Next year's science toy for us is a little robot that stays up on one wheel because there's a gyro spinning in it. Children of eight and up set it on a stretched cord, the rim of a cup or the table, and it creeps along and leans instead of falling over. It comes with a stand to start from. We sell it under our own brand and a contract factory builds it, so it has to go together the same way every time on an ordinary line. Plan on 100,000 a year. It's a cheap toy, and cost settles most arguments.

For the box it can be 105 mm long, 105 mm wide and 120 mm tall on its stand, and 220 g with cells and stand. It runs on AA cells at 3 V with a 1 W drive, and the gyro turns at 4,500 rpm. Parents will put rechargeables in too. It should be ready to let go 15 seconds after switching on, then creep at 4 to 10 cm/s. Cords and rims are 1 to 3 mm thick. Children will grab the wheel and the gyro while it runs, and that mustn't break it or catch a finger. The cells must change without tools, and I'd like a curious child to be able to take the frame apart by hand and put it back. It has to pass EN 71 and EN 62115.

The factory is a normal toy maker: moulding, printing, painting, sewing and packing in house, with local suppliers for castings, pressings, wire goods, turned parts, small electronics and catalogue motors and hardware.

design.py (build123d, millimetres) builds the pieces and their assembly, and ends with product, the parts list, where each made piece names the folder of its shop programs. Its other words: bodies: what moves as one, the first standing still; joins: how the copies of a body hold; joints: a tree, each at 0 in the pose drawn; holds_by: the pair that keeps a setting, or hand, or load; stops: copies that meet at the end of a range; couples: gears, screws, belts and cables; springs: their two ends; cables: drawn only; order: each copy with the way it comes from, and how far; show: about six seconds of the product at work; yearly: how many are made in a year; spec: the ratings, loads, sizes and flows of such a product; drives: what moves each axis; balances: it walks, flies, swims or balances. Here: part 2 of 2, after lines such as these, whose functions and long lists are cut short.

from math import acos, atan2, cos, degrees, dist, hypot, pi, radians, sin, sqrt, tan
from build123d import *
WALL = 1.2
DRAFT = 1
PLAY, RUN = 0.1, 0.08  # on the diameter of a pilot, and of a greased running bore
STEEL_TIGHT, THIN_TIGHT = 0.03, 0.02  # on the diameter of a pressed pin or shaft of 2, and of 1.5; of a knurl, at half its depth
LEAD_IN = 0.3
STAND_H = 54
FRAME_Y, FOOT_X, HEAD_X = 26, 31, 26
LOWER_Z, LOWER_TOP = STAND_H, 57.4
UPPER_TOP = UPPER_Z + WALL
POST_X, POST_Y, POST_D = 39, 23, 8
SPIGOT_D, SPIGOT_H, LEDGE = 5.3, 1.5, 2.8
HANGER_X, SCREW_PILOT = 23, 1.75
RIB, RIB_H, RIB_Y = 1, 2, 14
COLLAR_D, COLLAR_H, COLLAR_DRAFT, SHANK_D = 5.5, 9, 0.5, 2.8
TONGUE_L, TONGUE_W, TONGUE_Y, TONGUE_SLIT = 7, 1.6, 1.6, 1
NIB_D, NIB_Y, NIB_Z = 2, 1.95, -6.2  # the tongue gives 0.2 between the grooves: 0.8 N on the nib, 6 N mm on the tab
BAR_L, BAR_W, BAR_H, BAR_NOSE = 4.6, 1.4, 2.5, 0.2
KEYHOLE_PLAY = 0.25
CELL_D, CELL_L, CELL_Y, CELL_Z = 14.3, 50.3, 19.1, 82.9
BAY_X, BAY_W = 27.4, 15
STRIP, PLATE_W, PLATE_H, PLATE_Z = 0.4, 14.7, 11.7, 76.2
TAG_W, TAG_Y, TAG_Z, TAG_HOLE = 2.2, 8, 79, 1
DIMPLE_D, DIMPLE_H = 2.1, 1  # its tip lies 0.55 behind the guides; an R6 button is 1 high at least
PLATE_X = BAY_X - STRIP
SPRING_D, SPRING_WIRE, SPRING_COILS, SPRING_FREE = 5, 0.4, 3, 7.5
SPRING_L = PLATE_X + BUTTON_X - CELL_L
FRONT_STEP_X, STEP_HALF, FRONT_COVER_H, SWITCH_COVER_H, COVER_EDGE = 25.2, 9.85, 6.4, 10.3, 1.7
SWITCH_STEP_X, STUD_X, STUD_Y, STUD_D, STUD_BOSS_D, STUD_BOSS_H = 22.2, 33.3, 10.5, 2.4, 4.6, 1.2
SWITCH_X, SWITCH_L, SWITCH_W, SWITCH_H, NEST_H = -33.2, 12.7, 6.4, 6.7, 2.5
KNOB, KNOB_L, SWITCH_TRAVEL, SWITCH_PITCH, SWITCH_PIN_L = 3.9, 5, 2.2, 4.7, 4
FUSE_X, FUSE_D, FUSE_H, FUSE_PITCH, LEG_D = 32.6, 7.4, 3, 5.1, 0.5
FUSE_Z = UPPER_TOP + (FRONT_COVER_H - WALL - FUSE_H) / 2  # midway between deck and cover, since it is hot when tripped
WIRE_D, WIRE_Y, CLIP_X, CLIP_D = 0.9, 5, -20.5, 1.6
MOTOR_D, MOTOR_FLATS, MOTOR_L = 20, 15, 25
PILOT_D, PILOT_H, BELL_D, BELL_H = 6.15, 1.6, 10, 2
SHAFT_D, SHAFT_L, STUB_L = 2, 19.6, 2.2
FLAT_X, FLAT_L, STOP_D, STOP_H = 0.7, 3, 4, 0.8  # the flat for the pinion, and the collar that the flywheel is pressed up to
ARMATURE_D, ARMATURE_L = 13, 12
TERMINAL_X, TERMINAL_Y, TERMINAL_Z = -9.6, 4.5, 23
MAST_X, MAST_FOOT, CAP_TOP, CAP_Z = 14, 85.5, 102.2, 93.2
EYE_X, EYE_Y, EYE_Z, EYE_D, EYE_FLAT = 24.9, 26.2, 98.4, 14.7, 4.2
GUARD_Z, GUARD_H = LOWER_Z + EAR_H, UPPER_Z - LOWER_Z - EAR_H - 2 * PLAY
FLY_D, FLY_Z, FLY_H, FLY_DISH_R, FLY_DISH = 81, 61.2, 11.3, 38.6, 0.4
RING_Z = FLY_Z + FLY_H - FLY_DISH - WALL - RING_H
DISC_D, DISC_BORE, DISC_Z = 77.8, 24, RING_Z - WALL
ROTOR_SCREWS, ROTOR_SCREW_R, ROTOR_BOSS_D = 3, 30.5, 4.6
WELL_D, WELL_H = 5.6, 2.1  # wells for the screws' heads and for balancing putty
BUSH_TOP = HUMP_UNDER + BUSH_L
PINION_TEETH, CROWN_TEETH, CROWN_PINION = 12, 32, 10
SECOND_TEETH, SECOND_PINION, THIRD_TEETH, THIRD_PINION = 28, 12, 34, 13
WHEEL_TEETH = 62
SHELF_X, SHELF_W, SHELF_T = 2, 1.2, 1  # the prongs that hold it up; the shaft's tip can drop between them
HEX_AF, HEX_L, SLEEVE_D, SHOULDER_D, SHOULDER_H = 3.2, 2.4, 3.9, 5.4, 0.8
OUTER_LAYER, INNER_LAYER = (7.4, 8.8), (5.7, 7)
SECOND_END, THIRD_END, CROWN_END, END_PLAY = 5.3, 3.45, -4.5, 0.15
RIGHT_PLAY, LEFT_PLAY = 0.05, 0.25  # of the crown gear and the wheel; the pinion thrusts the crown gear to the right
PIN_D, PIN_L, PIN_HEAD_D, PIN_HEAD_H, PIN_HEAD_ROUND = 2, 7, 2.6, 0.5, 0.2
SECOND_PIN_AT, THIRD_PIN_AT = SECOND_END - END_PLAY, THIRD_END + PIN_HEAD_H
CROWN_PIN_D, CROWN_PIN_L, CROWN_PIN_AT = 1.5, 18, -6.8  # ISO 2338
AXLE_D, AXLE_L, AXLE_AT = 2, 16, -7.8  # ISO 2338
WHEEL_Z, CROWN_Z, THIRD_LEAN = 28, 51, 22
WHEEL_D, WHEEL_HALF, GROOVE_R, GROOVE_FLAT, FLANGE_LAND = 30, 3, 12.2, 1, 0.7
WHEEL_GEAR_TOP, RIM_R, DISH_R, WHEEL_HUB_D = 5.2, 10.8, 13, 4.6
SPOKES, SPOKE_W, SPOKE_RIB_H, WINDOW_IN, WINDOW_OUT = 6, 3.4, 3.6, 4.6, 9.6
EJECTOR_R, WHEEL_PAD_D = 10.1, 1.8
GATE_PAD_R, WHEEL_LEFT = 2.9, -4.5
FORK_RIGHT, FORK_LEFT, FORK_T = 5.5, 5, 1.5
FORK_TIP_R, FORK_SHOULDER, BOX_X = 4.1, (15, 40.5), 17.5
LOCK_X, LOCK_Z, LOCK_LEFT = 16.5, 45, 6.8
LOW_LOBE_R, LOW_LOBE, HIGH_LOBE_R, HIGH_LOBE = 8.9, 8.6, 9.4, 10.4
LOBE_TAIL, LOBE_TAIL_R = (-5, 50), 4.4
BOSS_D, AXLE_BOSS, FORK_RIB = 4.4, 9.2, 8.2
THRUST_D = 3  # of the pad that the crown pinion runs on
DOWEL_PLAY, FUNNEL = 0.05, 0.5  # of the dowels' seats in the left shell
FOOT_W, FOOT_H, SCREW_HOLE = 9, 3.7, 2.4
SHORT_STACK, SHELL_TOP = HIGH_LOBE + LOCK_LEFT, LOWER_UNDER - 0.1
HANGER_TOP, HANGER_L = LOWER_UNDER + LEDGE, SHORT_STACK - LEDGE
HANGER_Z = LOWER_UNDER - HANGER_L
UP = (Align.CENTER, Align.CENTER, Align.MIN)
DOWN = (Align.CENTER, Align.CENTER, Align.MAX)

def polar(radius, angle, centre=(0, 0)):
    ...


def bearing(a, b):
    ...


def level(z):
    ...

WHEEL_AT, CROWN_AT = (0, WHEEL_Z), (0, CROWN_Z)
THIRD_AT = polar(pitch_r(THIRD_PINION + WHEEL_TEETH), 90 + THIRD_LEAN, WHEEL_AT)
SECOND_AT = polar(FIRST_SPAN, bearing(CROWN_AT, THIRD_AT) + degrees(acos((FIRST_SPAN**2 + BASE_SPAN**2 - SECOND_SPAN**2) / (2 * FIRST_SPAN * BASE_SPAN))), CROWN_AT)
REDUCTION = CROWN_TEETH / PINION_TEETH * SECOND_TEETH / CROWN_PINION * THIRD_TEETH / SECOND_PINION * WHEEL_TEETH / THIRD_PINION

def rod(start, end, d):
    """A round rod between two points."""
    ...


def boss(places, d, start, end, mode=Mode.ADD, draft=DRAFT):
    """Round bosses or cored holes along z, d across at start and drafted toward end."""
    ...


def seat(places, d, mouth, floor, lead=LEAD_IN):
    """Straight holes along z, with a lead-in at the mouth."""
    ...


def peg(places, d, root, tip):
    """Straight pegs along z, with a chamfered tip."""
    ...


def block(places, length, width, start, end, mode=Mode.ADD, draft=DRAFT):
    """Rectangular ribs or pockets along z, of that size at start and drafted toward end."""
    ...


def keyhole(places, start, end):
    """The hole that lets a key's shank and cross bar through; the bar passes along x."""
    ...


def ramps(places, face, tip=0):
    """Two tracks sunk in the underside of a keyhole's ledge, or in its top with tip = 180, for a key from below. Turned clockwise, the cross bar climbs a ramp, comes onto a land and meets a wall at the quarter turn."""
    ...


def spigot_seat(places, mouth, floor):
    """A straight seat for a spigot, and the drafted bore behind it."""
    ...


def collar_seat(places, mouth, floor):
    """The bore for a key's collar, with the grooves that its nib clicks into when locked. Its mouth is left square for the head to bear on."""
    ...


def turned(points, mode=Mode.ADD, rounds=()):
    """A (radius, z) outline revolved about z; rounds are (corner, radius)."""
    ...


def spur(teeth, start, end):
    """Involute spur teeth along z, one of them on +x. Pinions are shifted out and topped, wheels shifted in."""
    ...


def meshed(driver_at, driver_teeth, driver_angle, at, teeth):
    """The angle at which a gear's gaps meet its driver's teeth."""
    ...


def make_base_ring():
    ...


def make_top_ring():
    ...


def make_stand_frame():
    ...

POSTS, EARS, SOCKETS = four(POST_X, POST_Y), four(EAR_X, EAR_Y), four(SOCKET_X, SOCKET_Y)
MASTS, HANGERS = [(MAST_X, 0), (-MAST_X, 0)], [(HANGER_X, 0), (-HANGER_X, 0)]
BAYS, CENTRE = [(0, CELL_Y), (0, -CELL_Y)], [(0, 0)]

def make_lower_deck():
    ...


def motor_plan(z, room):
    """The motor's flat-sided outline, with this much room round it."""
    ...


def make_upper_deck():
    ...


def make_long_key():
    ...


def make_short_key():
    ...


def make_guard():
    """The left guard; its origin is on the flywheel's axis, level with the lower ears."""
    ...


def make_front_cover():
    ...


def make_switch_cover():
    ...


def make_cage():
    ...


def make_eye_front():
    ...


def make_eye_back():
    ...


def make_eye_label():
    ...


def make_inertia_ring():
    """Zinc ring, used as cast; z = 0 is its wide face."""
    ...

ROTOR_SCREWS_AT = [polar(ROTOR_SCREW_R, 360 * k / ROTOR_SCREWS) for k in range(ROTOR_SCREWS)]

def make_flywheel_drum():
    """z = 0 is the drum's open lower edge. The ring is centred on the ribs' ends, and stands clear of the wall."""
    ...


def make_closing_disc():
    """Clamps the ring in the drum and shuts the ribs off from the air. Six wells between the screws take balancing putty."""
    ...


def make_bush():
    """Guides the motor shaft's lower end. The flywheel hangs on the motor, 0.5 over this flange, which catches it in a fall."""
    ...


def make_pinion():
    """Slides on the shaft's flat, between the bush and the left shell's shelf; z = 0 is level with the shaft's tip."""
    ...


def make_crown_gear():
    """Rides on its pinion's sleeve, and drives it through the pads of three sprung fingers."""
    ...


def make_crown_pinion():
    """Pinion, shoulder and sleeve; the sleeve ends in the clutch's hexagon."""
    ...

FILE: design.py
def compound_gear(teeth, layer, pinion_teeth, end, sunk=0):
    with BuildPart() as gear:
        spur(teeth, *layer)
        spur(pinion_teeth, end, layer[0])
        seat(CENTRE, PIN_D + RUN, end + sunk, layer[1], lead=PLAY)
        if sunk:
            boss(CENTRE, PIN_HEAD_D + 2 * PLAY, end, end + sunk, Mode.SUBTRACT, draft=0)
    return gear.part


def make_second_gear():
    return compound_gear(SECOND_TEETH, OUTER_LAYER, SECOND_PINION, SECOND_END)


def make_third_gear():
    """The pin's head is sunk, so that the pinion reaches nearly to the wheel's flange."""
    return compound_gear(THIRD_TEETH, INNER_LAYER, THIRD_PINION, THIRD_END, sunk=PIN_HEAD_H + END_PLAY)


def make_gear_pin():
    """Headed pin that carries a compound gear."""
    with BuildPart() as pin:
        Cylinder(PIN_HEAD_D / 2, PIN_HEAD_H, align=DOWN)
        fillet(pin.edges().sort_by(Axis.Z)[0], PIN_HEAD_ROUND)
        peg(CENTRE, PIN_D, 0, PIN_L)
    return pin.part


GATE_PADS = [polar(GATE_PAD_R, 90 + 120 * k) for k in range(3)]


def make_wheel():
    outer, web = WHEEL_D / 2, WALL / 2
    with BuildPart() as wheel:
        # Rim with the groove for the cord
        flank = [(GROOVE_R, GROOVE_FLAT / 2), (outer, WHEEL_HALF - FLANGE_LAND), (outer, WHEEL_HALF), (0, WHEEL_HALF)]
        turned([(r, -z) for r, z in flank[::-1]] + flank)
        # Dished on both sides, with ribbed spokes
        boss(CENTRE, 2 * RIM_R, WHEEL_GEAR_TOP, web, Mode.SUBTRACT, draft=3)
        with BuildSketch(level(web)):
            with PolarLocations(RIM_R / 2 + 0.8, SPOKES, start_angle=90):
                Rectangle(RIM_R - 1.4, RIB)
        extrude(amount=SPOKE_RIB_H, taper=DRAFT)
        boss(CENTRE, 2 * DISH_R, -WHEEL_HALF, -web, Mode.SUBTRACT, draft=45)
        boss([polar(EJECTOR_R, 90 + 360 * k / SPOKES) for k in range(SPOKES)], WHEEL_PAD_D, web, web + SPOKE_RIB_H + 0.2)
        boss(CENTRE, WHEEL_HUB_D, web, FORK_RIGHT - RIGHT_PLAY)
        boss(CENTRE, WHEEL_HUB_D, -web, WHEEL_LEFT)
        boss(GATE_PADS, WHEEL_PAD_D, -web, WHEEL_LEFT)  # for the gates, outside the thrust face
        with BuildSketch() as windows:
            Circle(WINDOW_OUT)
            Circle(WINDOW_IN, mode=Mode.SUBTRACT)
            with PolarLocations(WINDOW_OUT / 2, SPOKES, start_angle=90):
                Rectangle(WINDOW_OUT + 1, SPOKE_W, mode=Mode.SUBTRACT)
            fillet(windows.vertices(), 0.4)
        extrude(amount=web, both=True, mode=Mode.SUBTRACT)
        seat(CENTRE, AXLE_D + RUN, FORK_RIGHT - RIGHT_PLAY, WHEEL_LEFT)
        with BuildPart():
            spur(WHEEL_TEETH, WHEEL_HALF, WHEEL_GEAR_TOP)
            boss(CENTRE, 2 * RIM_R, WHEEL_GEAR_TOP, web, Mode.SUBTRACT, draft=3)
    return wheel.part


LOCKS = [(LOCK_X, LOCK_Z), (-LOCK_X, LOCK_Z)]


def hull(z, *circles):
    """Two circles (centre, radius) and the tangents between them."""
    (a, ra), (b, rb) = circles
    spread = degrees(acos((ra - rb) / dist(a, b)))
    with BuildSketch(level(z)) as plan:
        with BuildLine():
            for centre, radius, turns in ((a, ra, (spread, 180, -spread)), (b, rb, (-spread, 0, spread))):
                ThreePointArc(*[polar(radius, bearing(a, b) + turn, centre) for turn in turns])
            for turn in (spread, -spread):
                Line(polar(ra, bearing(a, b) + turn, a), polar(rb, bearing(a, b) + turn, b))
        make_face()
    return plan.sketch


def fork(inside, lock_end):
    """What both shells share: the cheek whose inner face is at z = inside, its end walls, key bosses and feet."""
    outside = inside + (FORK_T if inside > 0 else -FORK_T)
    sole = SHELL_TOP - FOOT_H
    touch = bearing(WHEEL_AT, FORK_SHOULDER) - degrees(acos(FORK_TIP_R / dist(WHEEL_AT, FORK_SHOULDER)))
    edge = [polar(FORK_TIP_R, touch, WHEEL_AT), FORK_SHOULDER, (BOX_X, LOCK_Z), (BOX_X, sole), (HANGER_X + FOOT_W / 2, sole), (HANGER_X + FOOT_W / 2, SHELL_TOP)]
    with BuildSketch(level(inside)) as cheek:
        with BuildLine():
            sides = Polyline(*edge, *[(-x, z) for x, z in edge[::-1]])
            ThreePointArc(sides @ 1, (0, WHEEL_Z - FORK_TIP_R), sides @ 0)
        make_face()
    extrude(cheek.sketch, outside - inside, dir=(0, 0, 1))
    block([(side * (BOX_X - FORK_T / 2), (LOCK_Z + SHELL_TOP) / 2) for side in (1, -1)], FORK_T, SHELL_TOP - LOCK_Z, inside, 0)
    boss(LOCKS, POST_D, inside, 0)
    boss(LOCKS, POST_D, inside, lock_end)
    # Feet, and the halves of two tubes that take the deck's spigots above and the hanging keys below
    reach = HANGER_X + FOOT_W / 2 - BOX_X + FORK_T / 2
    block([(side * (HANGER_X + FOOT_W / 2 - reach / 2), (sole + SHELL_TOP) / 2) for side in (1, -1)], reach, SHELL_TOP - sole, inside, 0)
    with BuildPart() as half:
        boss(CENTRE, POST_D, 0, -HANGER_L, draft=0)
        block([(0, inside)], POST_D + 1, 2 * abs(inside), 0, -HANGER_L, Mode.INTERSECT, draft=0)
    with Locations(*[Location((x, HANGER_Z, 0), (90, 0, 0)) for x, _ in HANGERS]):
        add(half.part)
        collar_seat(CENTRE, 0, -HANGER_L)
        # Shallower grooves along the seam, where the key's nib slides in
        boss([(side * (NIB_Y - PLAY), 0) for side in (1, -1)], NIB_D + 1.4 * PLAY, 0, -TONGUE_L - LEAD_IN, Mode.SUBTRACT, draft=COLLAR_DRAFT)
        seat(CENTRE, COLLAR_D, -HANGER_L, SPIGOT_H - HANGER_L)


def make_right_shell():
    low_floor, high_floor = LOW_LOBE - WALL, HIGH_LOBE - WALL
    with BuildPart() as shell:
        fork(FORK_RIGHT, HIGH_LOBE)
        # Lobes over the two compound gears
        boss([THIRD_AT], 2 * LOW_LOBE_R, FORK_RIGHT, LOW_LOBE)
        extrude(hull(FORK_RIGHT, (SECOND_AT, HIGH_LOBE_R), (LOBE_TAIL, LOBE_TAIL_R)), HIGH_LOBE - FORK_RIGHT, dir=(0, 0, 1), taper=DRAFT)
        boss([CROWN_AT], 2 * LOBE_TAIL_R, FORK_RIGHT, HIGH_LOBE)
        boss([THIRD_AT], 2 * (LOW_LOBE_R - WALL), 0, low_floor, Mode.SUBTRACT)
        extrude(hull(FORK_RIGHT, (SECOND_AT, HIGH_LOBE_R - WALL), (LOBE_TAIL, LOBE_TAIL_R - WALL)), high_floor - FORK_RIGHT, dir=(0, 0, 1), taper=DRAFT, mode=Mode.SUBTRACT)
        boss([CROWN_AT], 2 * (LOBE_TAIL_R - WALL), FORK_RIGHT, high_floor, Mode.SUBTRACT)
        # Bosses and blind seats; all four pins are pressed in down to the floor
        for at, face, d, floor in ((CROWN_AT, OUTER_LAYER[1] + RIGHT_PLAY, CROWN_PIN_D, CROWN_PIN_AT + CROWN_PIN_L),
                                   (SECOND_AT, OUTER_LAYER[1] + END_PLAY, PIN_D, SECOND_PIN_AT + PIN_L),
                                   (THIRD_AT, INNER_LAYER[1] + END_PLAY, PIN_D, THIRD_PIN_AT + PIN_L),
                                   (WHEEL_AT, FORK_RIGHT, AXLE_D, AXLE_AT + AXLE_L)):
            boss([at], BOSS_D, face, floor + 1)
            seat([at], d - (THIN_TIGHT if d < PIN_D else STEEL_TIGHT), face, floor)
        # The crown pin's boss is relieved round its thrust pad, where the second gear's teeth pass
        with BuildPart(mode=Mode.SUBTRACT):
            boss([CROWN_AT], BOSS_D + 1, high_floor, OUTER_LAYER[1], draft=0)
            boss([CROWN_AT], THRUST_D, high_floor, OUTER_LAYER[1], Mode.SUBTRACT)
        collar_seat(LOCKS, HIGH_LOBE, WALL)
        peg(LOCKS, SPIGOT_D, 0, -SPIGOT_H)
        keyhole(LOCKS, -SPIGOT_H, WALL)
        block(LOCKS, POST_D, BAR_W + KEYHOLE_PLAY, -SPIGOT_H, 0, Mode.SUBTRACT, draft=0)
    return shell.part


def make_left_shell():
    outside = -FORK_LEFT - FORK_T
    with BuildPart() as shell:
        fork(-FORK_LEFT, -LOCK_LEFT)
        # Hollow rib from the axle's boss up to the deck
        block([(0, (WHEEL_Z + LOWER_Z) / 2)], BOSS_D + 1, LOWER_Z - WHEEL_Z, outside, -FORK_RIB)
        boss([WHEEL_AT], BOSS_D + 1.4, outside, -FORK_RIB)
        block([(0, (WHEEL_Z + CROWN_Z) / 2)], BOSS_D + 1 - 2 * WALL, CROWN_Z - WHEEL_Z - 1.5 * BOSS_D, -FORK_LEFT, WALL - FORK_RIB, Mode.SUBTRACT)
        boss([WHEEL_AT], BOSS_D, -FORK_RIB, -AXLE_BOSS)
        boss([WHEEL_AT], BOSS_D, -FORK_LEFT, WHEEL_LEFT - LEFT_PLAY)
        seat([WHEEL_AT], AXLE_D + DOWEL_PLAY, WHEEL_LEFT - LEFT_PLAY, AXLE_AT - 0.4, lead=FUNNEL)
        # Boss of the crown gear's pin
        boss([CROWN_AT], SHOULDER_D, -FORK_LEFT, CROWN_END - LEFT_PLAY)
        seat([CROWN_AT], CROWN_PIN_D + DOWEL_PLAY, CROWN_END - LEFT_PLAY, CROWN_PIN_AT - 0.4, lead=FUNNEL)
        # Forked shelf under the motor's pinion
        block([(side * SHELF_X, UPPER_TOP - SHAFT_L - END_PLAY - SHELF_T / 2) for side in (1, -1)], SHELF_W, SHELF_T, -FORK_LEFT, 1, draft=0.5)
        spigot_seat(LOCKS, 0, LEDGE - LOCK_LEFT)
        keyhole(LOCKS, -LOCK_LEFT, LEDGE - LOCK_LEFT)
        ramps(LOCKS, -LOCK_LEFT)
    return shell.part


# Contacts. x runs across the robot, y is up from the cells' axes, and z points to the cells.

def contact_outline(hand):
    """The tag points along +x (hand 1) or -x (hand -1). Below it, the plate sits between the tray's walls."""
    half, top, tip, low, high = PLATE_W / 2, PLATE_Z + PLATE_H, CELL_Y - TAG_Y + 1.2, TAG_Z - TAG_W / 2, TAG_Z + TAG_W / 2
    corners = (-half, PLATE_Z), (half, PLATE_Z), (half, low), (tip, low), (tip, high), (half, high), (half, top), (-half, top)
    return [(hand * x, z - CELL_Z) for x, z in corners][::hand]


def tag_hole(hand):
    return hand * (CELL_Y - TAG_Y), TAG_Z - CELL_Z


def contact(hand):
    """Plate with a solder tag, and a dimple that meets a cell's button or centres a spring."""
    with BuildPart() as plate:
        with BuildSketch() as blank:
            Polygon(*contact_outline(hand), align=None)
            fillet(blank.vertices(), STRIP)
            with Locations(tag_hole(hand)):
                Circle(TAG_HOLE / 2, mode=Mode.SUBTRACT)
        extrude(amount=STRIP)
        boss(CENTRE, DIMPLE_D + 2 * DIMPLE_H, STRIP, STRIP + DIMPLE_H, draft=45)
        boss(CENTRE, DIMPLE_D + 2 * DIMPLE_H, 0, DIMPLE_H, Mode.SUBTRACT, draft=45)
    return plate.part


def make_minus_contact():
    return contact(1)


def make_plus_contact():
    return contact(-1)


def make_cell_spring():
    with BuildPart() as spring:
        Cylinder(SPRING_D / 2, SPRING_L, align=UP)
        Cylinder(SPRING_D / 2 - SPRING_WIRE, SPRING_L, align=UP, mode=Mode.SUBTRACT)
    return spring.part


# Bought parts

def make_motor_case():
    """The can with its end bell and tags; z = 0 is the face that the long shaft leaves."""
    with BuildPart() as case:
        extrude(motor_plan(0, 0), MOTOR_L)
        Cylinder(PILOT_D / 2, PILOT_H, align=DOWN)
        boss(CENTRE, BELL_D, MOTOR_L, MOTOR_L + BELL_H, draft=0)
        with Locations(*[(TERMINAL_X, y, TERMINAL_Z) for y in (TERMINAL_Y, -TERMINAL_Y)]):
            Box(-TERMINAL_X - MOTOR_FLATS / 2, 0.4, 2, align=(Align.MIN, Align.CENTER, Align.CENTER))
        boss(CENTRE, ARMATURE_D + 0.8, 1, MOTOR_L - 2, Mode.SUBTRACT, draft=0)
        boss(CENTRE, SHAFT_D + 0.04, -PILOT_H, MOTOR_L + BELL_H, Mode.SUBTRACT, draft=0)
    return case.part


def make_motor_rotor():
    with BuildPart() as rotor:
        peg(CENTRE, SHAFT_D, 0, -SHAFT_L)
        block([(FLAT_X + SHAFT_D / 2, 0)], SHAFT_D, SHAFT_D, -SHAFT_L, FLAT_L - SHAFT_L, Mode.SUBTRACT, draft=0)
        boss(CENTRE, STOP_D, FLY_Z + FLY_H - UPPER_TOP, FLY_Z + FLY_H + STOP_H - UPPER_TOP, draft=0)
        peg(CENTRE, SHAFT_D, 0, MOTOR_L + BELL_H + STUB_L)
        boss(CENTRE, 2 * SHAFT_D, 1.2, MOTOR_L - 2.2, draft=0)
        boss(CENTRE, ARMATURE_D, 4, 4 + ARMATURE_L, draft=0)
    return rotor.part


def make_capacitor():
    """A 4 mm ceramic disc that hangs by its leads under the motor's tags."""
    with BuildPart() as capacitor:
        with Locations((0, 0, -4)):
            Cylinder(2, 1.6, rotation=(0, 90, 0))
        for side in (1, -1):
            rod((0, side, -3.5), (0, side * (TERMINAL_Y - 0.36), 0), LEG_D)
    return capacitor.part


def make_fuse():
    """Hangs clear of deck and cover by its legs, which are laid along the two front tags."""
    x, height = BAY_X + LEG_D / 2 - 0.02 - FUSE_X, TAG_Z - FUSE_Z - TAG_HOLE / 2 - LEG_D / 2
    with BuildPart() as fuse:
        Cylinder(FUSE_D / 2, FUSE_H, align=UP)
        fillet(fuse.edges().filter_by(GeomType.CIRCLE), 1)
        for side in (1, -1):
            knee = x, side * (TAG_Y - 2), height
            rod((-1.5, side * FUSE_PITCH / 2, FUSE_H / 2), knee, LEG_D)
            rod(knee, (x, side * STEP_HALF, height), LEG_D)
            with Locations(knee):
                Sphere(LEG_D / 2 + 0.05)
    return fuse.part


def make_switch_body():
    with BuildPart() as body:
        Box(SWITCH_W, SWITCH_L, SWITCH_H)
        with Locations(*[(SWITCH_W / 2, k * SWITCH_PITCH, 0) for k in (-1, 0, 1)]):
            Box(SWITCH_PIN_L, 1.2, 0.8, align=(Align.MIN, Align.CENTER, Align.CENTER))
        Box(SWITCH_W - 1, 2 * KNOB + SWITCH_TRAVEL + 1, SWITCH_H - 0.9, mode=Mode.SUBTRACT)
        Box(SWITCH_W, KNOB + SWITCH_TRAVEL, KNOB + PLAY, align=(Align.MAX, Align.CENTER, Align.CENTER), mode=Mode.SUBTRACT)
    return body.part


def make_switch_slider():
    with BuildPart() as slider:
        Box(SWITCH_W - 1 - PLAY, 2 * KNOB + 0.8, SWITCH_H - 1)
        Box(SWITCH_W / 2 + KNOB_L, KNOB, KNOB, align=(Align.MAX, Align.CENTER, Align.CENTER))
    return slider.part


def make_cell():
    with BuildPart() as cell:
        Cylinder(CELL_D / 2, CELL_L - 1.2, align=UP)
        fillet(cell.edges().filter_by(GeomType.CIRCLE), 0.5)
        Cylinder(2.55, CELL_L, align=UP)
    return cell.part


def dowel(d, length):
    with BuildPart() as pin:
        Cylinder(d / 2, length, align=UP)
        chamfer(pin.edges().filter_by(GeomType.CIRCLE), d / 10)
    return pin.part


def make_screw():
    with BuildPart() as screw:
        turned([(0, -6.5), (0.2, -6.5), (1.1, -4.74), (1.1, 0), (2.1, 0), (2.1, 1.06), (1.4, 1.83), (0, 1.83)])
        for length, width in ((2.2, 0.5), (0.5, 2.2)):
            block(CENTRE, length, width, 1.83, 0.8, Mode.SUBTRACT, draft=0)
    return screw.part


def across(at, height=0, angle=0):
    """The place of a piece whose axis runs across the robot through at = (x, z)."""
    return Location((at[0], -height, at[1]), (90, 0, angle))


def facing(origin, x_dir, z_dir):
    return Plane(origin, x_dir=x_dir, z_dir=z_dir).location


SECOND_ANGLE = meshed(CROWN_AT, CROWN_PINION, 0, SECOND_AT, SECOND_TEETH)
THIRD_ANGLE = meshed(SECOND_AT, SECOND_PINION, SECOND_ANGLE, THIRD_AT, THIRD_TEETH)
WHEEL_ANGLE = meshed(THIRD_AT, THIRD_PINION, THIRD_ANGLE, WHEEL_AT, WHEEL_TEETH) % (360 / WHEEL_TEETH)
SWITCH_Z = UPPER_TOP + SWITCH_H / 2

if __name__ == "__main__":
    frame, long_key, short_key, guard = make_stand_frame(), make_long_key(), make_short_key(), make_guard()
    eye_front, eye_back, label, pin = make_eye_front(), make_eye_back(), make_eye_label(), make_gear_pin()
    minus, plus, spring, cell, screw = make_minus_contact(), make_plus_contact(), make_cell_spring(), make_cell(), make_screw()
    eyes = [facing((EYE_X, side * EYE_Y, EYE_Z), (0, 0, side), (1, 0, 0)) for side in (1, -1)]
    assembly = Compound(children=[
        Location() * make_base_ring(),  # Base ring-1
        *[Location((0, y, 0)) * frame for y in (FRAME_Y, -FRAME_Y)],  # Stand frame
        Location((0, 0, STAND_H), (180, 0, 0)) * make_top_ring(),  # Top ring-1
        Location() * make_lower_deck(),  # Lower deck-1
        Location() * make_upper_deck(),  # Upper deck-1
        *[Location((0, 0, GUARD_Z), (0, 0, turn)) * guard for turn in (0, 180)],  # Guard
        *[Location((x, y, UPPER_TOP)) * long_key for x, y in POSTS],  # Long key
        *[Location((x, y, CAP_TOP)) * long_key for x, y in MASTS],  # Long key
        Location() * make_cage(),  # Cage-1
        *[place * eye_front for place in eyes],  # Eye front
        *[place * eye_back for place in eyes],  # Eye back
        *[place * Location((0, 0, EYE_FLAT)) * label for place in eyes],  # Eye label
        Location((0, 0, UPPER_TOP)) * make_front_cover(),  # Front cover-1
        Location((0, 0, UPPER_TOP), (0, 0, 180)) * make_switch_cover(),  # Switch cover-1
        Location((0, 0, UPPER_TOP)) * make_motor_case(),  # Motor case-1
        Location((0, 0, UPPER_TOP)) * make_motor_rotor(),  # Motor rotor-1
        Location((TERMINAL_X + 1, 0, UPPER_TOP + TERMINAL_Z)) * make_capacitor(),  # Capacitor-1
        Location((SWITCH_X, 0, SWITCH_Z)) * make_switch_body(),  # Switch body-1
        Location((SWITCH_X, SWITCH_TRAVEL / 2, SWITCH_Z)) * make_switch_slider(),  # Switch slider-1
        *[facing((end * BAY_X, end * CELL_Y, CELL_Z), (0, -end, 0), (-end, 0, 0)) * minus for end in (1, -1)],  # Minus contact
        *[facing((end * BAY_X, -end * CELL_Y, CELL_Z), (0, -end, 0), (-end, 0, 0)) * plus for end in (1, -1)],  # Plus contact
        Location((FUSE_X, 0, FUSE_Z)) * make_fuse(),  # Fuse-1
        *[facing((side * PLATE_X, side * CELL_Y, CELL_Z), (0, 1, 0), (-side, 0, 0)) * spring for side in (1, -1)],  # Cell spring
        *[facing((side * (PLATE_X - SPRING_L), side * CELL_Y, CELL_Z), (0, 1, 0), (-side, 0, 0)) * cell for side in (1, -1)],  # Cell
        Location((0, 0, FLY_Z)) * make_flywheel_drum(),  # Flywheel drum-1
        Location((0, 0, RING_Z)) * make_inertia_ring(),  # Inertia ring-1
        Location((0, 0, DISC_Z)) * make_closing_disc(),  # Closing disc-1

        *[Location((x, y, DISC_Z + WELL_H), (180, 0, 0)) * screw for x, y in ROTOR_SCREWS_AT],  # Rotor screw
        Location((0, 0, BUSH_TOP)) * make_bush(),  # Bush-1
        Location((0, 0, UPPER_TOP - SHAFT_L)) * make_pinion(),  # Pinion-1
        across((0, 0)) * make_right_shell(),  # Right shell-1
        across((0, 0)) * make_left_shell(),  # Left shell-1
        *[across(at, HIGH_LOBE) * short_key for at in LOCKS],  # Short key
        across(CROWN_AT) * make_crown_gear(),  # Crown gear-1
        across(CROWN_AT) * make_crown_pinion(),  # Crown pinion-1
        across(SECOND_AT, 0, SECOND_ANGLE) * make_second_gear(),  # Second gear-1
        across(THIRD_AT, 0, THIRD_ANGLE) * make_third_gear(),  # Third gear-1
        across(WHEEL_AT, 0, WHEEL_ANGLE) * make_wheel(),  # Wheel-1
        *[across(at, height) * pin for at, height in ((SECOND_AT, SECOND_PIN_AT), (THIRD_AT, THIRD_PIN_AT))],  # Gear pin
        across(CROWN_AT, CROWN_PIN_AT) * dowel(CROWN_PIN_D, CROWN_PIN_L),  # Crown pin-1
        across(WHEEL_AT, AXLE_AT) * dowel(AXLE_D, AXLE_L),  # Axle-1
        *[Location((x, y, HANGER_Z), (180, 0, 0)) * short_key for x, y in HANGERS],  # Short key
    ])

ORANGE, RED, GREY, DARK, WHITE = "#ff9420 plastic", "#e0260e plastic", "#85898e plastic", "#6c666b plastic", "#f2f0e8 plastic"
LIME, YELLOW = "#d6e21e plastic", "#f6df00 plastic"
# The knurl lies under the collar, in the upper half of the flywheel's hub; it is drawn plain
MOTOR = "DC motor 130, 3 V 1 W, 7500 rpm unloaded, 1.6 ohm, 6.6 mN m at stall, 20 mm shaft with collar, knurl and flat"
SWITCH = "slide switch SS12D10, 2 A 125 V"


def made(name, material, finish):
    return {name: {"folder": name.lower().replace(" ", "_"), "material": material, "finish": finish}}


def put(*copies, way=None, travel=None, **words):
    return {"put": list(copies), **({"from": way, "travel": travel} if way else {}), **words}


def lock(copy, at, axis):
    """A key is a bayonet: it goes in with its bar along the keyhole, and is given a quarter turn against a stop, where its nib clicks in."""
    return put(copy, way=axis, travel=30, turn={"at": at, "axis": axis, "angle": 90})


def gear_joint(name, at):
    return {"name": name, "type": "hinge", "on": "chassis", "moves": name, "at": [at[0], 0, at[1]], "axis": [0, 1, 0]}


ABOVE, BELOW, LEFT, RIGHT, AHEAD, BEHIND = [0, 0, 1], [0, 0, -1], [0, 1, 0], [0, -1, 0], [1, 0, 0], [-1, 0, 0]
TAG_X, TERMINAL_TOP = -PLATE_X, UPPER_TOP + TERMINAL_Z
ROTOR_SCREW_COPIES = [f"Rotor screw-{k + 1}" for k in range(ROTOR_SCREWS)]
PIN_TIP = SWITCH_X + SWITCH_W / 2 + SWITCH_PIN_L


def lead(*points):
    return {"d": WIRE_D, "finish": "white plastic", "through": [["chassis", list(at), list(way)] for at, way in points]}


def motor_run(side):
    """From a motor tag, down beside the mast, through a fork on the deck and a notch in the switch cover."""
    y, low = side * WIRE_Y, UPPER_TOP + WIRE_D
    return [((TERMINAL_X + 0.6, side * (TERMINAL_Y + 0.5), TERMINAL_TOP), (0, side, -3)), ((TERMINAL_X, y + 2 * side, 90), BELOW), ((-13, y + 2 * side, 80), (-1, 0, -1)),
            ((CLIP_X + 1, y, low), BEHIND), ((-SWITCH_STEP_X - WALL / 2, y - 0.4, low + 0.4), (-3, -1, 1))]


product = {
    "name": "Gyroscopic unicycle stunt robot toy",
    "yearly": 100000,
    "pieces": {
        **made("Base ring", "ABS", ORANGE), **made("Top ring", "ABS", ORANGE), **made("Stand frame", "ABS", ORANGE),
        **made("Lower deck", "ABS", GREY), **made("Upper deck", "ABS", GREY), **made("Guard", "ABS", RED), **made("Cage", "ABS", RED),
        **made("Long key", "ABS", ORANGE), **made("Short key", "ABS", ORANGE),
        **made("Eye front", "ABS", ORANGE), **made("Eye back", "ABS", GREY), **made("Eye label", "PET", WHITE),
        **made("Front cover", "ABS", ORANGE), **made("Switch cover", "ABS", ORANGE),
        **made("Minus contact", "brass C260", "nickel"), **made("Plus contact", "brass C260", "nickel"), **made("Cell spring", "spring steel", "nickel"),
        **made("Flywheel drum", "ABS", LIME), **made("Closing disc", "ABS", LIME), **made("Inertia ring", "zinc", "zinc"),
        **made("Bush", "acetal (POM)", WHITE), **made("Pinion", "acetal (POM)", WHITE), **made("Crown gear", "acetal (POM)", WHITE), **made("Crown pinion", "PA6", WHITE),
        **made("Second gear", "acetal (POM)", WHITE), **made("Third gear", "acetal (POM)", WHITE), **made("Wheel", "acetal (POM)", YELLOW),
        **made("Right shell", "ABS", DARK), **made("Left shell", "ABS", DARK), **made("Gear pin", "cold-heading steel C10C", "nickel"),
        "Motor case": {"bought": MOTOR, "material": "steel", "finish": "zinc steel", "grams": 11},
        "Motor rotor": {"bought": MOTOR, "material": "steel", "finish": "steel", "grams": 6},
        "Switch body": {"bought": SWITCH, "material": "steel", "finish": "nickel", "grams": 1.2},
        "Switch slider": {"bought": SWITCH, "material": "PA6", "finish": "black plastic", "grams": 0.3},
        "Capacitor": {"bought": "ceramic capacitor 100 nF 50 V", "finish": "#c98a3a paint", "grams": 0.1},
        "Fuse": {"bought": "resettable PTC fuse MF-R040, holds 0.4 A, trips at 0.8 A, 60 V", "finish": "#d8b830 paint", "grams": 0.4},
        "Cell": {"bought": "CELL AA", "finish": "#3f9a22 paint", "grams": 26},
        "Crown pin": {"bought": f"ISO2338 {CROWN_PIN_D}x{CROWN_PIN_L}"},
        "Axle": {"bought": f"ISO2338 {AXLE_D}x{AXLE_L}"},
        "Rotor screw": {"bought": "TAPPING 2.2x6.5"},
    },
    "bodies": {
        "chassis": ["Lower deck-1"],
        "flywheel": ["Motor rotor-1", "Flywheel drum-1", "Inertia ring-1", "Closing disc-1", "Pinion-1", *ROTOR_SCREW_COPIES],
        "crown gear": ["Crown gear-1", "Crown pinion-1"], "second gear": ["Second gear-1"], "third gear": ["Third gear-1"], "wheel": ["Wheel-1"],
        "switch": ["Switch slider-1"],
    },
    "joins": [
        *[[f"Stand frame-{k}", ring, "press"] for k in (1, 2) for ring in ("Base ring-1", "Top ring-1")],
        ["Lower deck-1", "Top ring-1", "rests"],
        *[[f"Guard-{k}", "Lower deck-1", "press"] for k in (1, 2)],
        *[[piece, "Upper deck-1", "snap"] for piece in ("Front cover-1", "Switch cover-1", "Cell-1", "Cell-2")],
        *[[f"Eye back-{k}", f"Eye front-{k}", "snap"] for k in (1, 2)],
        *[[f"Eye label-{k}", f"Eye front-{k}", "glue"] for k in (1, 2)],  # self-adhesive
        *[[f"Cell spring-{k}", f"Minus contact-{k}", "solder"] for k in (1, 2)],
        ["Fuse-1", "Minus contact-1", "solder"], ["Fuse-1", "Plus contact-1", "solder"], ["Capacitor-1", "Motor case-1", "solder"],
        ["Flywheel drum-1", "Inertia ring-1", "press"],
        ["Motor rotor-1", "Flywheel drum-1", "press"], ["Bush-1", "Lower deck-1", "press"],
        *[[piece, "Right shell-1", "press"] for piece in ("Gear pin-1", "Gear pin-2", "Crown pin-1", "Axle-1")],
    ],
    "joints": [
        {"name": "flywheel", "type": "hinge", "on": "chassis", "moves": "flywheel", "at": [0, 0, FLY_Z + FLY_H / 2], "axis": BELOW},
        gear_joint("crown gear", CROWN_AT), gear_joint("second gear", SECOND_AT), gear_joint("third gear", THIRD_AT), gear_joint("wheel", WHEEL_AT),
        {"name": "switch", "type": "slide", "on": "chassis", "moves": "switch", "at": [SWITCH_X, 0, SWITCH_Z], "axis": RIGHT, "range": [0, SWITCH_TRAVEL], "holds_by": ["Switch body-1", "Switch slider-1"]},
    ],
    "stops": [{"joint": "switch", "at": at, "between": ["Switch slider-1", "Switch body-1"]} for at in (0, SWITCH_TRAVEL)],
    "couples": [
        {"follows": "crown gear", "drive": "flywheel", "ratio": -PINION_TEETH / CROWN_TEETH, "between": ["Crown gear-1", "Pinion-1"]},
        {"follows": "second gear", "drive": "crown gear", "ratio": -CROWN_PINION / SECOND_TEETH, "between": ["Second gear-1", "Crown pinion-1"]},
        {"follows": "third gear", "drive": "second gear", "ratio": -SECOND_PINION / THIRD_TEETH, "between": ["Third gear-1", "Second gear-1"]},
        {"follows": "wheel", "drive": "third gear", "ratio": -THIRD_PINION / WHEEL_TEETH, "between": ["Wheel-1", "Third gear-1"]},
    ],
    # Air drag and friction, 0.6 to 0.8 mN m, hold the rotor at 4700 rpm on 2.4 V and 5900 on 3 V. It keeps the robot up from 2400 rpm, after 6 to 9 s.
    # peak is the stall torque behind the cells' and the fuse's resistance.
    "drives": [{"joint": "flywheel", "by": ["Motor case-1", "Motor rotor-1"], "rated": 0.0008, "peak": 0.0041, "speed": 27000}],
    "balances": True,
    "springs": [{"copy": f"Cell spring-{k}", "from": ["chassis", [side * PLATE_X, side * CELL_Y, CELL_Z]], "to": ["chassis", [side * (PLATE_X - SPRING_L), side * CELL_Y, CELL_Z]]} for k, side in ((1, 1), (2, -1))],
    # One rail: two AA cells in series through the fuse, 2.4 to 3 V. The motor draws 0.24 to 0.3 A running, and 0.95 to 1.2 A stalled, which trips the fuse; a start dies away sooner.
    # The switch is the motor's only driver and stop. Leads of 28 AWG: plus contact to switch, switch to motor, motor to minus contact.
    "cables": [
        lead(((TAG_X, TAG_Y, TAG_Z), (2, -2, 1)), ((PIN_TIP + 1, 1.5, TAG_Z + 3.2), RIGHT), ((PIN_TIP - 0.4, -SWITCH_PITCH, SWITCH_Z + 0.4), (0, -1, -2))),
        lead(*motor_run(1), ((PIN_TIP - 1.5, 0.6, SWITCH_Z - 0.4), (-2, -4, 1))),
        lead(*motor_run(-1), ((TAG_X + WIRE_D / 2, -TAG_Y, TAG_Z), (-2, -3, 3))),
    ],
    "order": [
        put("Base ring-1"), put("Stand frame-1", "Stand frame-2", way=ABOVE, travel=10), put("Top ring-1", way=ABOVE, travel=10),
        {"group": "robot", "steps": [
            put("Lower deck-1"), put("Bush-1", way=ABOVE, travel=10), put("Guard-1", "Guard-2", way=ABOVE, travel=15),
            {"group": "power deck", "steps": [
                put("Upper deck-1"),
                *[step for k, way in ((1, BEHIND), (2, AHEAD)) for step in (
                    {"group": f"sprung contact {k}", "steps": [put(f"Minus contact-{k}"), put(f"Cell spring-{k}", way=way, travel=10)]},
                    put(f"@sprung contact {k}", way=ABOVE, travel=20))],
                put("Plus contact-1", "Plus contact-2", way=ABOVE, travel=20), put("Fuse-1", way=ABOVE, travel=20),
                put("Switch body-1", "Switch slider-1", way=ABOVE, travel=20),
                {"group": "motor", "steps": [put("Motor case-1", "Motor rotor-1"), put("Capacitor-1", way=BEHIND, travel=10)]}, put("@motor", way=ABOVE, travel=40),
                put("Front cover-1", "Switch cover-1", way=ABOVE, travel=20),
                {"group": "rotor", "steps": [
                    put("Flywheel drum-1"), put("Inertia ring-1", way=BELOW, travel=15), put("Closing disc-1", way=BELOW, travel=10),
                    put(*ROTOR_SCREW_COPIES, way=BELOW, travel=15)]},  # then balanced on a mandrel to 0.8 g mm, with putty in the disc's wells
                put("@rotor", way=BELOW, travel=25)]},  # up to the shaft's collar, with its upper end on an anvil
            put("@power deck", way=ABOVE, travel=30),
            *[lock(f"Long key-{k}", [x, y, UPPER_TOP], ABOVE) for k, (x, y) in enumerate(POSTS, 1)],
            put("Pinion-1", way=BELOW, travel=12),  # slid on by hand, with the robot upside down until the gearbox is locked
            {"group": "gearbox", "steps": [
                put("Right shell-1"), put("Second gear-1", way=LEFT, travel=20), put("Gear pin-1", way=LEFT, travel=20),
                put("Third gear-1", way=LEFT, travel=20), put("Gear pin-2", way=LEFT, travel=20), put("Crown pin-1", "Axle-1", way=LEFT, travel=20),
                put("Crown pinion-1", way=LEFT, travel=20), put("Crown gear-1", way=LEFT, travel=20), put("Wheel-1", way=LEFT, travel=20), put("Left shell-1", way=LEFT, travel=20),
                *[lock(f"Short key-{k}", [x, -HIGH_LOBE, z], RIGHT) for k, (x, z) in enumerate(LOCKS, 1)]]},
            put("@gearbox", way=BELOW, travel=15),
            *[lock(f"Short key-{k}", [x, y, HANGER_Z], BELOW) for k, (x, y) in enumerate(HANGERS, 3)],
            put("Cell-1", "Cell-2", way=ABOVE, travel=30),
            {"group": "head", "steps": [
                put("Cage-1"), put("Eye front-1", "Eye front-2", way=AHEAD, travel=25), put("Eye back-1", "Eye back-2", way=BEHIND, travel=60),
                put("Eye label-1", "Eye label-2", way=AHEAD, travel=20)]},
            put("@head", way=ABOVE, travel=35),
            *[lock(f"Long key-{k}", [x, y, CAP_TOP], ABOVE) for k, (x, y) in enumerate(MASTS, 5)]]},
        put("@robot", way=ABOVE, travel=50),
    ],
    "show": [
        {"move": {"switch": SWITCH_TRAVEL}, "seconds": 0.5},
        {"move": {"flywheel": 60 * REDUCTION}, "seconds": 1},
        {"move": {"flywheel": 720 * REDUCTION}, "seconds": 3, "steady": True},
        {"move": {"flywheel": 810 * REDUCTION, "switch": 0}, "seconds": 1.5},
    ],
    "spec": {"size": [95, 93, 108], "grams": 190, "volts": 3, "watts": 1, "rpm": 4500},
}
